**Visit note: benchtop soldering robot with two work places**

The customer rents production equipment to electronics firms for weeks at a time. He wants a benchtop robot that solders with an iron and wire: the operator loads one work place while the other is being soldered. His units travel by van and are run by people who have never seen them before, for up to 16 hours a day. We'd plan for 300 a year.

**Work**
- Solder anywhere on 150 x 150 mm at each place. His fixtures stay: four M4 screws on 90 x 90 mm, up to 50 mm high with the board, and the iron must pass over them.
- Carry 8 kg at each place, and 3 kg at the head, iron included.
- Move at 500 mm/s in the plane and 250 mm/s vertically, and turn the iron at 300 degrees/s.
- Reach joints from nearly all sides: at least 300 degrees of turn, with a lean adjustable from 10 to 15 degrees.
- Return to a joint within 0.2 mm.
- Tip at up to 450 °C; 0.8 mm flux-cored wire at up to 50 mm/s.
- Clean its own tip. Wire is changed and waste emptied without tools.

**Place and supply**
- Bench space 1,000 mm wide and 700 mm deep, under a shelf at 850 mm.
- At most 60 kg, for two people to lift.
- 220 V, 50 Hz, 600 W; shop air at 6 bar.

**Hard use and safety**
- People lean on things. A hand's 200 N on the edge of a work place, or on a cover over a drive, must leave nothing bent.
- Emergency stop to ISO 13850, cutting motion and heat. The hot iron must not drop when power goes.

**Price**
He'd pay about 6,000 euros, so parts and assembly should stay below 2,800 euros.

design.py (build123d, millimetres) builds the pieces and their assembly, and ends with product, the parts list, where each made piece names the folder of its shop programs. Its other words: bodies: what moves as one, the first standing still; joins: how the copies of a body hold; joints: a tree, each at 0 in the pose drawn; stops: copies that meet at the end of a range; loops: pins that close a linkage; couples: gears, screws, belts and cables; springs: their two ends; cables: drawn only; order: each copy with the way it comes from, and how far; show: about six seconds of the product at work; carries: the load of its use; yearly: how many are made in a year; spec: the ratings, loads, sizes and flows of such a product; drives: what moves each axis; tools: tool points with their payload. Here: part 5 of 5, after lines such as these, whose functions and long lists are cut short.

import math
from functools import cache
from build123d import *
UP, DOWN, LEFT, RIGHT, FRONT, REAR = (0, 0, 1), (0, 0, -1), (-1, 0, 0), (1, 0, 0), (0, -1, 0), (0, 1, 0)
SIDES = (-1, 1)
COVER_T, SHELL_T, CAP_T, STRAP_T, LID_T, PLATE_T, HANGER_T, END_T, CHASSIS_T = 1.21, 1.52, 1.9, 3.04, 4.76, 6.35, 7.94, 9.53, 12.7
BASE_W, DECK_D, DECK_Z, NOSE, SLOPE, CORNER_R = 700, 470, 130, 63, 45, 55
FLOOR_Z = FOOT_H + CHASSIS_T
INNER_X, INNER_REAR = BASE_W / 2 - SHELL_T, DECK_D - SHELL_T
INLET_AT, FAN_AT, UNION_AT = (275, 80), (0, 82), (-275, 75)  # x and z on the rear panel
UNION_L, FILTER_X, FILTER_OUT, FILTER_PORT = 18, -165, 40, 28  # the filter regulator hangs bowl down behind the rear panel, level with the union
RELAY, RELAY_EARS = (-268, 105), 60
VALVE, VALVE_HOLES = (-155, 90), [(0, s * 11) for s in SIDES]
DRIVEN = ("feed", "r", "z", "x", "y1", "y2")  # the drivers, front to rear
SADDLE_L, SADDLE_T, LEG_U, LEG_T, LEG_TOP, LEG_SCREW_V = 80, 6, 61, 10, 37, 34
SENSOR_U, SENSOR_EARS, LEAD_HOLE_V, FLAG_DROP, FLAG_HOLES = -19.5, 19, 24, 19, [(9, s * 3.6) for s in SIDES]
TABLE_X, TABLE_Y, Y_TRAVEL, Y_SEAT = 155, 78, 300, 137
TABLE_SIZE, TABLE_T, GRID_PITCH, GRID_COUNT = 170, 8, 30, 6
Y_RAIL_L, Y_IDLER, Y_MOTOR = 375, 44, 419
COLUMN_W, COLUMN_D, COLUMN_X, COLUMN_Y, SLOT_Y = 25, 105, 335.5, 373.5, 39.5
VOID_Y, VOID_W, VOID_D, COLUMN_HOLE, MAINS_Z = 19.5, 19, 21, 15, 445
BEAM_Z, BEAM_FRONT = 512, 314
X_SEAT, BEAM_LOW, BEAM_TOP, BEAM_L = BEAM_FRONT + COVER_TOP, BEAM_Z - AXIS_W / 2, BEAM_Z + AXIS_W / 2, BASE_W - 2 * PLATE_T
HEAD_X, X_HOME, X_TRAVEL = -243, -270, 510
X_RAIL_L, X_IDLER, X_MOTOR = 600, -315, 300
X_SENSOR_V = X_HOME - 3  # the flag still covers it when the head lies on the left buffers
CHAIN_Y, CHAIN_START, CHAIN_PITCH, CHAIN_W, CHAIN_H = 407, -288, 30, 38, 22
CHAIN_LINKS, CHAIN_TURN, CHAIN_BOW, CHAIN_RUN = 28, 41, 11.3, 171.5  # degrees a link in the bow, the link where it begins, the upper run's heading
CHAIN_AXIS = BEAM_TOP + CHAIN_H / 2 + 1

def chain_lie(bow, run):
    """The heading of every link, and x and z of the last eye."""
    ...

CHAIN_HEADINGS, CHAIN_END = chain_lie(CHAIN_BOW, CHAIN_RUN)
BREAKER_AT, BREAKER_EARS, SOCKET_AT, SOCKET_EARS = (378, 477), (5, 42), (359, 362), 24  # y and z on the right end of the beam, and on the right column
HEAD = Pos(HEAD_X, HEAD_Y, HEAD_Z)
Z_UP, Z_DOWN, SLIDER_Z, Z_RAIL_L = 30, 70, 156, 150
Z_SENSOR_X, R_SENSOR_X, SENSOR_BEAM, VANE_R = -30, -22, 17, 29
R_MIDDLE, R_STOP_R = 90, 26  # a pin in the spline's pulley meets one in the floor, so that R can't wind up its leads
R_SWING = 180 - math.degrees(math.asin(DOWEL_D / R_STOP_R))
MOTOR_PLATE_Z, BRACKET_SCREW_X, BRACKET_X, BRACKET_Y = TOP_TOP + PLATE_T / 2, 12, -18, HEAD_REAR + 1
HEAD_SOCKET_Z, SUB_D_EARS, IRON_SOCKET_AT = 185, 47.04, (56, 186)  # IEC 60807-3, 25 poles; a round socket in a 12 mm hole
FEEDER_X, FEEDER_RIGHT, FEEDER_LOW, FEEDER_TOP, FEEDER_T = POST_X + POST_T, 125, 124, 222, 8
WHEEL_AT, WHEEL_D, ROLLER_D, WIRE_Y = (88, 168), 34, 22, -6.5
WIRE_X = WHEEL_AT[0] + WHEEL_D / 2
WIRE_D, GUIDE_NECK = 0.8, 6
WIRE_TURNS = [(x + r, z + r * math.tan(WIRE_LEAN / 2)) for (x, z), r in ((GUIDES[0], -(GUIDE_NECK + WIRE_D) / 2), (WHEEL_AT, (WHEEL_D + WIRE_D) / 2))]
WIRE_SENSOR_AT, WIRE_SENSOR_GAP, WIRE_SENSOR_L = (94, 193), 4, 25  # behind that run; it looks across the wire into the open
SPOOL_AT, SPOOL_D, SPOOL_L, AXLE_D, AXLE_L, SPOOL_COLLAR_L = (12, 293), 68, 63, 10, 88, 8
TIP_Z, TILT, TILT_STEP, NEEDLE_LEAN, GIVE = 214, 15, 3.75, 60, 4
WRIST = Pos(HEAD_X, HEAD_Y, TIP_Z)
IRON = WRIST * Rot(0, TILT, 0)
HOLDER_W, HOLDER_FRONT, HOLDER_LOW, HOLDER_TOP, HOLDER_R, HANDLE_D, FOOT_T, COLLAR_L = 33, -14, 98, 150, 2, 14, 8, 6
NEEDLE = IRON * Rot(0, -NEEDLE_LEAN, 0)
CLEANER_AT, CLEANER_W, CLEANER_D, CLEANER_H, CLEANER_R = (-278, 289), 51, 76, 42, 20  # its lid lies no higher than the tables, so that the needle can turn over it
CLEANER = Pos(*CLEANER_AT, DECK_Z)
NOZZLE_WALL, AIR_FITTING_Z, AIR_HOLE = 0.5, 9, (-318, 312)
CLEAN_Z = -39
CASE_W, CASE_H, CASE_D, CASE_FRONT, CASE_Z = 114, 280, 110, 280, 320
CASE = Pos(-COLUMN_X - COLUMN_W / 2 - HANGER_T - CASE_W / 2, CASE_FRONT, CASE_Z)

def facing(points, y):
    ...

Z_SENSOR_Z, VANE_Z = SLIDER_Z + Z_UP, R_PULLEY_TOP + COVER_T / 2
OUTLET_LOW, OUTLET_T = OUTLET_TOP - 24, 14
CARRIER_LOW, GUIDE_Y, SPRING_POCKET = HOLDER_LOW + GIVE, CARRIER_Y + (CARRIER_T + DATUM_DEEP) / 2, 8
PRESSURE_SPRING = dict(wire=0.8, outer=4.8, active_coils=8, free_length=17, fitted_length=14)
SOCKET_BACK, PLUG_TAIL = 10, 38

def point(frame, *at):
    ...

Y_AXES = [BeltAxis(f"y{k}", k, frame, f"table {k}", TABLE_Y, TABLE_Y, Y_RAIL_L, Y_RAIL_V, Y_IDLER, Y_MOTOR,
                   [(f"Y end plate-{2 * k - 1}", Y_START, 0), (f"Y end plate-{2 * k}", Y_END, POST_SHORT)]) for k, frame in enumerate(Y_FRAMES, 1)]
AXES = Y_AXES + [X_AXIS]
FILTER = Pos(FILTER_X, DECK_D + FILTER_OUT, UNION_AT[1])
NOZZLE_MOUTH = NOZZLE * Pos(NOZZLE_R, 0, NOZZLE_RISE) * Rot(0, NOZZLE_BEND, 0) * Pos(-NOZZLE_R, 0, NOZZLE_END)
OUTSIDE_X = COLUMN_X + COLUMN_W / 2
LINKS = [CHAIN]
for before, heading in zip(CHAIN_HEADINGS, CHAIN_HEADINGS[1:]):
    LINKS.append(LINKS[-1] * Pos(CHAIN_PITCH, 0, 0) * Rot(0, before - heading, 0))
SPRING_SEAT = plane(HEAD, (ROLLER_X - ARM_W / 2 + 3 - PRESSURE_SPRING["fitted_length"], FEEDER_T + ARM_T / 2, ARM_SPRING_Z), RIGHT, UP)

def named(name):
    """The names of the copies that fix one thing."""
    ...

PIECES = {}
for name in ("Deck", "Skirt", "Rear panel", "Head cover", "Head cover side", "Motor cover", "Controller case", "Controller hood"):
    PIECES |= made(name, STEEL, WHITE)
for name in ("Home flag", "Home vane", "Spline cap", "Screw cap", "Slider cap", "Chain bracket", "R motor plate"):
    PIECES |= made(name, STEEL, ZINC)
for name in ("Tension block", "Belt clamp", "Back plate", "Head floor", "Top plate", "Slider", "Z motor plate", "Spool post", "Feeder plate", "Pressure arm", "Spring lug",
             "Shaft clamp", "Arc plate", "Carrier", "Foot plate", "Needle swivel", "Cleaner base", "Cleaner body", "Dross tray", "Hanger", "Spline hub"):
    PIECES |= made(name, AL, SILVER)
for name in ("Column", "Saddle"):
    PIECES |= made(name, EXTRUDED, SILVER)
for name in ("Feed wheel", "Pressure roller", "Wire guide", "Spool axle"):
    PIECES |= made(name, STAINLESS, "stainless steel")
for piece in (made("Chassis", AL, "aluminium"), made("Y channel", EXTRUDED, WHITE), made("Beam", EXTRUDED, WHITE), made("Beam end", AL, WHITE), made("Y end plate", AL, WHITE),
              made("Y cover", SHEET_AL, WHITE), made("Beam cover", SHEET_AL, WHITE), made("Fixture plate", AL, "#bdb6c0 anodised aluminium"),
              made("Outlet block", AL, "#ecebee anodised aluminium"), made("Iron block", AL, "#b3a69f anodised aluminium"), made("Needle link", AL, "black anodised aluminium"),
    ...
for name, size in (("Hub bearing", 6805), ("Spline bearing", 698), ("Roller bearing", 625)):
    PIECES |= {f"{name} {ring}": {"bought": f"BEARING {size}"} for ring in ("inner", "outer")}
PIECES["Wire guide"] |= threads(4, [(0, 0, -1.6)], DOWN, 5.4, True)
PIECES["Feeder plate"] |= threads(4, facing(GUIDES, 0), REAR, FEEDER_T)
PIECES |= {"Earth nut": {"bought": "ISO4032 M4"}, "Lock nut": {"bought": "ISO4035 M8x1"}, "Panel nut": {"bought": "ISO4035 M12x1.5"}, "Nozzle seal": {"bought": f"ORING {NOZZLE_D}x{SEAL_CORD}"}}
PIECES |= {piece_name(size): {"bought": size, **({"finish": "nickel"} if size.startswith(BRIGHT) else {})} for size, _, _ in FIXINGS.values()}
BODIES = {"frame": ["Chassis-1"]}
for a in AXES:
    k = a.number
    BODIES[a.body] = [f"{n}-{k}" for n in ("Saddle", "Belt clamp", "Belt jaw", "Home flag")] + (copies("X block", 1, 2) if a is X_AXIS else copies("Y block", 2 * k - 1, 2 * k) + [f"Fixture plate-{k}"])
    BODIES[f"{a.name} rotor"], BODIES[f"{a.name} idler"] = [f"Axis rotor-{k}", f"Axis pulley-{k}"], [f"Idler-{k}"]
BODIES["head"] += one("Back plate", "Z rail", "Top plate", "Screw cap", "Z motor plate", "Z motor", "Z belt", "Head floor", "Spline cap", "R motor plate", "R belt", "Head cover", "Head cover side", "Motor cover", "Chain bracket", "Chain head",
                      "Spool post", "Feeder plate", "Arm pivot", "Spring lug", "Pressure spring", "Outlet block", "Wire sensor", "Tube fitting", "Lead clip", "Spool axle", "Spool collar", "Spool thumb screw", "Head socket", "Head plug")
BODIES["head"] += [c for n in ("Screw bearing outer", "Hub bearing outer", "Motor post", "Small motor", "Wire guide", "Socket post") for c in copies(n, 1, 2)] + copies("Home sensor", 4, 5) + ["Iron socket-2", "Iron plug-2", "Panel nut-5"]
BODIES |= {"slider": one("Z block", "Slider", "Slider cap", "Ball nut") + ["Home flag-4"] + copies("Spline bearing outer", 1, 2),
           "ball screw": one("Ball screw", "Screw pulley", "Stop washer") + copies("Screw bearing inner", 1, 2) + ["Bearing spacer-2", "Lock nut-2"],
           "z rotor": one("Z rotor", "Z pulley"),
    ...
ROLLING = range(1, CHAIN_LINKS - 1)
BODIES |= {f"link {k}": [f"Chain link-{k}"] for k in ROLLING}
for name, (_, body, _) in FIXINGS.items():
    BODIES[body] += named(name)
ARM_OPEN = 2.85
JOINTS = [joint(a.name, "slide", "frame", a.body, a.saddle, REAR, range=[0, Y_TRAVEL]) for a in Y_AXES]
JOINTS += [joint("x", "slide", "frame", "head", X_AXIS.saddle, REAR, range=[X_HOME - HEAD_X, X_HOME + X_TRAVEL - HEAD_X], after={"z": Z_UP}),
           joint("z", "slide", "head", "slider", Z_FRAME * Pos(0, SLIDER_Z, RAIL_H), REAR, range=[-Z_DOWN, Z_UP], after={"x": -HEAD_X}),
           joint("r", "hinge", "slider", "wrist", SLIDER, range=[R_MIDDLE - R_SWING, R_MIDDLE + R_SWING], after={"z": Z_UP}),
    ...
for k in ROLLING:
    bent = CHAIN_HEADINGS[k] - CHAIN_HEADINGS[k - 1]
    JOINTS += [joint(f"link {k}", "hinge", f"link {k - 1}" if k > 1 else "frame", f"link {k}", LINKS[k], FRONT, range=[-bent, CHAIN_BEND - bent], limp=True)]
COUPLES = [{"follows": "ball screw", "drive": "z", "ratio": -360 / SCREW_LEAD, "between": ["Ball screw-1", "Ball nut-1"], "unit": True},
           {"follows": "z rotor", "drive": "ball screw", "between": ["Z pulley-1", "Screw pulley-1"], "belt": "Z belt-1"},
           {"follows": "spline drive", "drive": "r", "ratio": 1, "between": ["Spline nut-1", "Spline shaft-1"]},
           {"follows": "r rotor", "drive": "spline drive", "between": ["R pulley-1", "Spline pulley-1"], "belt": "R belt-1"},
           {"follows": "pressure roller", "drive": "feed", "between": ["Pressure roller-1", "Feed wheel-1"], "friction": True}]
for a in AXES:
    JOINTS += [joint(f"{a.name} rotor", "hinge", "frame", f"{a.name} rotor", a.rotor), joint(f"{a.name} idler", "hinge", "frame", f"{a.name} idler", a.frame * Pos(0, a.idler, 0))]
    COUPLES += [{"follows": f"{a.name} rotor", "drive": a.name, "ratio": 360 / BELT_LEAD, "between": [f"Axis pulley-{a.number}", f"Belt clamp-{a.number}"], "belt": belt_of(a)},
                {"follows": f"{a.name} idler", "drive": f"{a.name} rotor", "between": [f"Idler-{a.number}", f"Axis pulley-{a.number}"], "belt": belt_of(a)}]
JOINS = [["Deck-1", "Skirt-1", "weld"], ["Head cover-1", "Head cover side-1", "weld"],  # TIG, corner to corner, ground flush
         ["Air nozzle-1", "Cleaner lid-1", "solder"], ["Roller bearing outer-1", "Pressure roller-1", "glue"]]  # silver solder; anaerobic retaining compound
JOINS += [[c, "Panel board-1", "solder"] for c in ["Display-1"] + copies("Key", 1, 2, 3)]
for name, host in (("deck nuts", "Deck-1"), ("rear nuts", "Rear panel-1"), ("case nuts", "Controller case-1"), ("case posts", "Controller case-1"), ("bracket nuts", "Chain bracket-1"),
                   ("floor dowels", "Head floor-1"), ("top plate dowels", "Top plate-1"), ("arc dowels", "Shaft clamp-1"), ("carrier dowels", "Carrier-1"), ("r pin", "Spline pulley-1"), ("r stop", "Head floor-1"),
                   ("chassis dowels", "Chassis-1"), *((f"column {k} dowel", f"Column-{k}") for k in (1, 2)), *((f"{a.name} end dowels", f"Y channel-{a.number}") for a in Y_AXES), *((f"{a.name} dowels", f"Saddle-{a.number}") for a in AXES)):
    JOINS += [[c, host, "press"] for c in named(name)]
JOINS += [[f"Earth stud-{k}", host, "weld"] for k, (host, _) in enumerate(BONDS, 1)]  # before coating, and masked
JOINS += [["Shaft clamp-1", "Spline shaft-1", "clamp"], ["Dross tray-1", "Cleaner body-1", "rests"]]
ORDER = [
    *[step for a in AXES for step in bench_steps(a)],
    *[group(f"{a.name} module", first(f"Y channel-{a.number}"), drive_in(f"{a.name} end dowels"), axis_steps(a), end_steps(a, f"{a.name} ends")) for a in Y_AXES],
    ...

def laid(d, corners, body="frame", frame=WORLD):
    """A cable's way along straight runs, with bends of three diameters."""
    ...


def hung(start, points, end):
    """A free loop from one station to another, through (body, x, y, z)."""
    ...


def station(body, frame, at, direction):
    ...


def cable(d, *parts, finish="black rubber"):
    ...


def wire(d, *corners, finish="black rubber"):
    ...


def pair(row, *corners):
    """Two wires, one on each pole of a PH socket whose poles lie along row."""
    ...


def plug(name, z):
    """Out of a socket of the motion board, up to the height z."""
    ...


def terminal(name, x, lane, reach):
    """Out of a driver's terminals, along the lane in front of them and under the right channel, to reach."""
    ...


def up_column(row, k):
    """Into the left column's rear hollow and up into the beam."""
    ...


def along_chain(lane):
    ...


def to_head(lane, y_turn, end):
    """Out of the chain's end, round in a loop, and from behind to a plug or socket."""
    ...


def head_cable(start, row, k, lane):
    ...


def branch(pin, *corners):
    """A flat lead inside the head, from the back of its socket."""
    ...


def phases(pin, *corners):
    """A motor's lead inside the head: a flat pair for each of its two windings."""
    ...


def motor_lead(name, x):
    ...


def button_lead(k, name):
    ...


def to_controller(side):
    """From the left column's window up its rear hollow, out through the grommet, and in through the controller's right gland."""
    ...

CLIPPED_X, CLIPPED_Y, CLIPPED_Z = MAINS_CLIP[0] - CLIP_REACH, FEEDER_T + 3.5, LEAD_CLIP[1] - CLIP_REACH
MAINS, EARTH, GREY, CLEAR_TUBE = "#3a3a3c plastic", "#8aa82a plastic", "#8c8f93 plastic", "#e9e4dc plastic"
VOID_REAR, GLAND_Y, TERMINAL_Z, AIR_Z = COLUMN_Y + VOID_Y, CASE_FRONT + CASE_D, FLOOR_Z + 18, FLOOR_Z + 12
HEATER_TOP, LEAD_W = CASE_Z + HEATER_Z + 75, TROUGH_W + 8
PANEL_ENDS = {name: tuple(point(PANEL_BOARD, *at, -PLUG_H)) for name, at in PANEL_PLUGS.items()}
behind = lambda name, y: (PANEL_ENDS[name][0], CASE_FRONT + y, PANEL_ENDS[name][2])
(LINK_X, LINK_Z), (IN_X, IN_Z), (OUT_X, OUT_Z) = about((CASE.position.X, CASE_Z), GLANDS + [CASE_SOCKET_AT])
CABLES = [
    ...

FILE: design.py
    wire(5, (-256, 105, FLOOR_Z + 46), (-256, 105, 102), (-110, 200, 98), (-40, 219, 98), (-40, 219, TERMINAL_Z), finish=MAINS),
    wire(6, (-267, 96, FLOOR_Z + 46), (-267, 96, 104), (CLIPPED_X, 96, 104), (CLIPPED_X, 110, FLOOR_Z + 4), (CLIPPED_X, 240, FLOOR_Z + 4), (-300, 300, 84), (-290, VOID_REAR, 84),
         (-330, VOID_REAR, 84), (-330, VOID_REAR + 2, SOCKET_AT[1] + 2), (-375, VOID_REAR + 2, SOCKET_AT[1] + 2), (-385, 440, 370), (IN_X, 440, IN_Z), (IN_X, GLAND_Y - 28, IN_Z), (IN_X, GLAND_Y - 28, HEATER_TOP), finish=MAINS),
    wire(4, *plug("24 V", 78), (-285, 143, 78), (-285, 143, TERMINAL_Z), finish=GREY),
    *[wire(4, (5 + 8 * k, 219, TERMINAL_Z), (5 + 8 * k, 219, 92), *terminal(name, -39, 24.5, 105)[::-1], finish="#b03028 plastic") for k, name in enumerate(DRIVEN)],
    *[wire(4, *plug(name, 80), *terminal(name, 27, 34, 105)[::-1], finish=GREY) for name in DRIVEN],
    *[wire(5, *terminal(name, -22, 29, x), (x, 350, 66), (x, Y_MOTOR - 28.2, 66)) for name, x in (("y1", -TABLE_X), ("y2", TABLE_X))],
    wire(5, *motor_lead("x", -291), *up_column(-1, -1), (X_MOTOR - 28.2, VOID_REAR - 5.7, BEAM_LOW + 40)),
    head_cable(motor_lead("z", -285), -1, 0, -2), head_cable(motor_lead("r", -279), -1, 1, -1), head_cable(motor_lead("feed", -273), 1, 1, 0),
    head_cable([*plug("head", 80), (-73, 200, 62), (-73, 380, 62), (-230, 380, 62)], 1, 0, 1),
    *phases(3, (0, 109.5, 195), (14, 107.2, 182)),  # Z motor
    branch(-2, (-4, 109.5, 168), (0, 105.2, 154)),  # brake
    branch(2, (-35, 109.5, 170), (-35, 85, 160), (-30, 50, 160), (-30, 28, 160), (Z_SENSOR_X, 32, Z_SENSOR_Z - 13)),
    branch(1, (-33, 109.5, 165), (-33, 85, 152), (-31, 50, 152), (-31, 30, 152), (-31, 30, 80), (R_SENSOR_X, 31, VANE_Z + 6.5)),
    *phases(0, (-31, 109.5, 160), (-31, 85, 146), (-28, 46, 146), (-28, 28, 146), (-37, 24, 112), (-37, 5, 98), (-36, -21, 98)),  # R motor
    *phases(-1, (20, 109.5, 129), (88, 80, 129), (88, 72, 168), (88, FEEDER_T + 40, 168)),  # feed motor
    branch(-3, (14, 109.5, 126), (WIRE_SENSOR_AT[0], 80, 126), (WIRE_SENSOR_AT[0], 72, WIRE_SENSOR_AT[1]), *facing([WIRE_SENSOR_AT], WIRE_Y + WIRE_SENSOR_GAP + WIRE_SENSOR_L)),
    wire(3, *plug("x home", 72), (-78, 200, 54), (-78, 380, 54), (-230, 380, 54), *up_column(1, -1), (X_SENSOR_V + LEAD_HOLE_V, 385, BEAM_Z - SENSOR_U),
         (X_SENSOR_V + LEAD_HOLE_V, X_SEAT - LEAD_W, BEAM_Z - SENSOR_U), (X_SENSOR_V + 3.5, X_SEAT - LEAD_W, BEAM_Z - SENSOR_U), finish=GREY),
    *[cable(3, laid(3, [(SENSOR_U, TABLE_Y + 3.5, LEAD_W), (SENSOR_U, TABLE_Y + LEAD_HOLE_V, LEAD_W), (SENSOR_U, TABLE_Y + LEAD_HOLE_V, -36)], frame=a.frame),
            laid(3, [tuple(point(a.frame, SENSOR_U, TABLE_Y + LEAD_HOLE_V, -38)), tuple(point(a.frame, SENSOR_U, TABLE_Y + LEAD_HOLE_V, -54)), *plug(f"{a.name} home", Y_SEAT - 54)[::-1]]), finish=GREY) for a in Y_AXES],
    *[button_lead(k, name) for k, name in enumerate(("reset", "mode", "run", "stop", "left start", "right start"))],
    wire(3, *plug("relay", 70), (-130, RELAY[1], 70), (RELAY[0] + 25, RELAY[1], 70), finish=GREY),
    *pair(REAR, *plug("valve", 76), (VALVE[0], 55, 76), (VALVE[0], 55, FLOOR_Z + 28)),
    *pair(RIGHT, *plug("fan", 76), (-21, 435, 76), (-24, INNER_REAR - 15, 62)),
    wire(5, *plug("pendant", 76), (75, 200, 62), (75, 360, 62), (290, 360, 62), (300, COLUMN_Y - VOID_Y, 62), (340, COLUMN_Y - VOID_Y, 62), (330, COLUMN_Y - VOID_Y, SOCKET_AT[1]), (OUTSIDE_X, COLUMN_Y - VOID_Y, SOCKET_AT[1]), finish=GREY),
    wire(3, *plug("ready", 88), (-86, 200, 88), (-86, 240, 68), (-86, 380, 68), (-230, 380, 68), *to_controller(1), behind("ready", 45), PANEL_ENDS["ready"], finish=GREY),
    wire(4, PANEL_ENDS["heater module"], behind("heater module", 45), *[tuple(point(CASE, 0, y, z)) for y, z in ((45, 55), (80, 55), (80, HEATER_TOP - CASE_Z))], finish=GREY),
    wire(3, PANEL_ENDS["thermocouple"], behind("thermocouple", 32), (OUT_X - 2, CASE_FRONT + 50, OUT_Z + 2), (OUT_X - 2, GLAND_Y - SOCKET_BACK, OUT_Z + 2), finish="#2f8f4e plastic"),
    wire(4, (OUT_X + 1, GLAND_Y - 34, HEATER_TOP), (OUT_X + 1, GLAND_Y - 34, OUT_Z - 1), (OUT_X + 1, GLAND_Y - SOCKET_BACK, OUT_Z - 1)),
    cable(5, laid(5, [(OUT_X, GLAND_Y + PLUG_TAIL, OUT_Z), (OUT_X, GLAND_Y + 60, OUT_Z), (OUT_X, GLAND_Y + 45, 475)])[:-1],
          hung(["frame", [OUT_X, 430, 485], [0, -0.3, 1]], [("frame", -385, 418, 540), ("frame", -355, 417, 573)], ["frame", [-310, CHAIN_Y + 11, CHAIN_AXIS + 2], list(RIGHT)]), along_chain(2),
          to_head(2, 190, (IRON_SOCKET_AT[0], BRACKET_Y + SOCKET_BACK, IRON_SOCKET_AT[1]))),
    cable(5, laid(5, [*[(IRON_SOCKET_AT[0], y, IRON_SOCKET_AT[1]) for y in (BRACKET_Y - PLUG_TAIL, 62)], (62, 62, CLIPPED_Z), (62, CLIPPED_Y, CLIPPED_Z), (100, CLIPPED_Y, CLIPPED_Z), (100, CLIPPED_Y, 85)], "head", HEAD)[:-1],
          hung(station("head", HEAD, (100, 12, 60), DOWN), [("head", -140, 268, 440), ("slider", -106, 262, 360), ("slider", -88, 260, 305), ("slider", -103, 260, 284), ("slider", -130, 262, 318), ("iron", -166, 262, 385), ("iron", -182, 262, 396)],
               station("iron", IRON, (0, 0, 172), DOWN))),
    cable(4, hung(station("head", HEAD, (WIRE_X, WIRE_Y, OUTLET_LOW - 15), DOWN), [("head", -144, 236, 474), ("slider", -178, 163, 433), ("slider", -239, 95, 412), ("iron", -288, 116, 385), ("iron", -323, 200, 336)],
                  station("iron", NEEDLE, (0, 0, 82), DOWN)), finish="white plastic"),
    cable(WIRE_D, laid(WIRE_D, [(80, SPOOL_AT[0] - 15.4, SPOOL_AT[1]), *facing(WIRE_TURNS, WIRE_Y), (WIRE_X, WIRE_Y, OUTLET_LOW - 15)], "head", HEAD), finish="tin"),
    wire(6, (UNION_AT[0], DECK_D - 8, UNION_AT[1]), (UNION_AT[0], 420, UNION_AT[1]), (-250, 330, AIR_Z), (VALVE[0], 250, AIR_Z), (VALVE[0], VALVE[1] + 20, AIR_Z), finish="#3c78c8 plastic"),
    wire(6, tuple(point(FILTER, -FILTER_PORT, 0, 0)), *facing([UNION_AT], DECK_D + FILTER_OUT), *facing([UNION_AT], DECK_D + UNION_L), finish="#3c78c8 plastic"),
    cable(4, laid(4, [(VALVE[0] - 9, VALVE[1], AIR_Z), (-205, VALVE[1], AIR_Z), (-205, 270, AIR_Z), (*AIR_HOLE, AIR_Z), (*AIR_HOLE, DECK_Z - 20)]),
          hung(["frame", [*AIR_HOLE, DECK_Z + 3], list(UP)], [("frame", -323, 300, 150), ("frame", -328, 274, 146), ("frame", -320, 242, 145), ("frame", -296, 222, 145)],
               station("frame", CLEANER, (0, -CLEANER_D / 2 - 12, PLATE_T + AIR_FITTING_Z), REAR)), finish=CLEAR_TUBE)]


def chain_at(travel):
    """How far each link has turned on the one before, when the head has travelled so far."""
    bow, run = CHAIN_BOW, CHAIN_RUN
    for _ in range(200):
        headings, (x, z) = chain_lie(bow, run)
        bow, run = bow + (CHAIN_END[0] + travel - x) / (4 * CHAIN_PITCH), run - (CHAIN_END[1] - z) / 8
    return {f"link {k}": headings[k] - headings[k - 1] - CHAIN_HEADINGS[k] + CHAIN_HEADINGS[k - 1] for k in ROLLING}


def traverse(start, end, seconds):
    """A move of the head, with the chain rolling along."""
    count = math.ceil(abs(end["x"] - start["x"]) / 10)
    poses = [{name: start[name] + (end[name] - start[name]) * k / count for name in end} for k in range(1, count + 1)]
    return [{"move": pose | chain_at(pose["x"]), "seconds": seconds / count, "steady": True} for pose in poses]


def solder(joints, lift):
    """Down, 13 mm of wire, and up; joints counts those made so far."""
    return [{"move": {"z": -28}, "seconds": 0.35}, {"move": {"feed": 45 * joints, "spool": 50 * joints}, "seconds": 0.3}, {"move": {"z": lift}, "seconds": 0.3}]


STATIONS = [dict(zip(("x", "y1", "y2", "r"), pose)) for pose in ((0, 0, 0, 0), (60, 170, 0, 45), (120, 210, 0, -75), (380, 0, 185, 100), (X_HOME - HEAD_X, 0, 0, 0))]
SHOW = [{"move": {"z": Z_UP}, "seconds": 0.2}, *traverse(*STATIONS[:2], 0.5), *solder(1, 0), *traverse(*STATIONS[1:3], 0.5), *solder(2, Z_UP), *traverse(*STATIONS[2:4], 0.7), *solder(3, Z_UP),
        *traverse(*STATIONS[3:], 0.9), {"move": {"z": CLEAN_Z}, "seconds": 0.42}, {"move": {"z": Z_UP}, "seconds": 0.42}, *traverse(STATIONS[4], STATIONS[0], 0.1), {"move": {"z": 0}, "seconds": 0.2}]

product = {
    "name": "Benchtop soldering robot with two tables",
    "yearly": 300,
    "pieces": PIECES,
    "bodies": BODIES,
    "joins": JOINS,
    "joints": JOINTS,
    "couples": COUPLES,
    "stops": [{"joint": "give", "at": 0, "between": ["Foot plate-1", "Spring guide-1"]}, {"joint": "give", "at": GIVE, "between": ["Foot plate-1", "Carrier-1"]},
              {"joint": "pressure arm", "at": 0, "between": ["Pressure roller-1", "Feed wheel-1"]}, {"joint": "pressure arm", "at": ARM_OPEN, "between": ["Roller spacer-1", "Feeder plate-1"]},
              *[{"joint": "r", "at": R_MIDDLE + s * R_SWING, "between": named("r pin") + named("r stop")} for s in SIDES]],
    "springs": [{"copy": "Iron spring-1", "from": ["iron", point(IRON, 0, GUIDE_Y, HOLDER_LOW)], "to": ["wrist", point(IRON, 0, GUIDE_Y, CARRIER_LOW + SPRING_POCKET)]},
                {"copy": "Pressure spring-1", "from": ["head", point(SPRING_SEAT)], "to": ["pressure arm", point(SPRING_SEAT, 0, 0, PRESSURE_SPRING["fitted_length"])]}],
    "loops": [{"between": [f"link {ROLLING[-1]}", "head"], "at": point(LINKS[-1]), "axis": FRONT}],
    # Rated at full speed, peak at low speed. X and Y: 1.2 N m on a pulley of 19.1 mm; Z: 1.2 N m on a 10 mm lead; R: 0.4 N m through 3:1; feed: 0.4 N m direct
    "drives": [*[{"joint": a.name, "by": [f"Axis motor-{a.number}", f"Axis rotor-{a.number}"], "rated": 60, "peak": 110, "speed": 500} for a in AXES],
               {"joint": "z", "by": ["Z motor-1", "Z rotor-1"], "rated": 120, "peak": 300, "speed": 250, "brake": True},
               {"joint": "r", "by": ["Small motor-1", "Small rotor-1"], "rated": 0.7, "peak": 1.1, "speed": 300},
               {"joint": "feed", "by": ["Small motor-2", "Small rotor-2"], "rated": 0.25, "peak": 0.4, "speed": 170}],
    "tools": [{"on": "Shaft clamp-1", "at": point(WRIST), "payload_kg": 3}] + [{"on": f"Fixture plate-{a.number}", "at": point(a.saddle, 0, 0, LEG_TOP + TABLE_T), "payload_kg": 8} for a in Y_AXES],
    "carries": [{"on": [f"Fixture plate-{a.number}"], "newtons": 80} for a in Y_AXES],
    "cables": CABLES,
    "order": ORDER,
    "show": SHOW,
    "spec": {"grams": 54000,
             "flows": [{"of": "air", "bar": 6, "in": point(FILTER, FILTER_PORT - 6, 0, 0), "out": point(NOZZLE_MOUTH, 0, 0, -1), "bore": 2}],
             "loads": [{"on": "Fixture plate-1", "newtons": 200, "way": list(DOWN), "at": point(Y_AXES[0].saddle, 0, -TABLE_SIZE / 2, LEG_TOP + TABLE_T)}],  # a hand leans on the edge of a table
             "volts": 220, "watts": 600, "hot": {"Iron tip-1": 450, "Heater module-1": 50}},  # the module only drives the coil in the iron; 50 is an estimate for its case
}
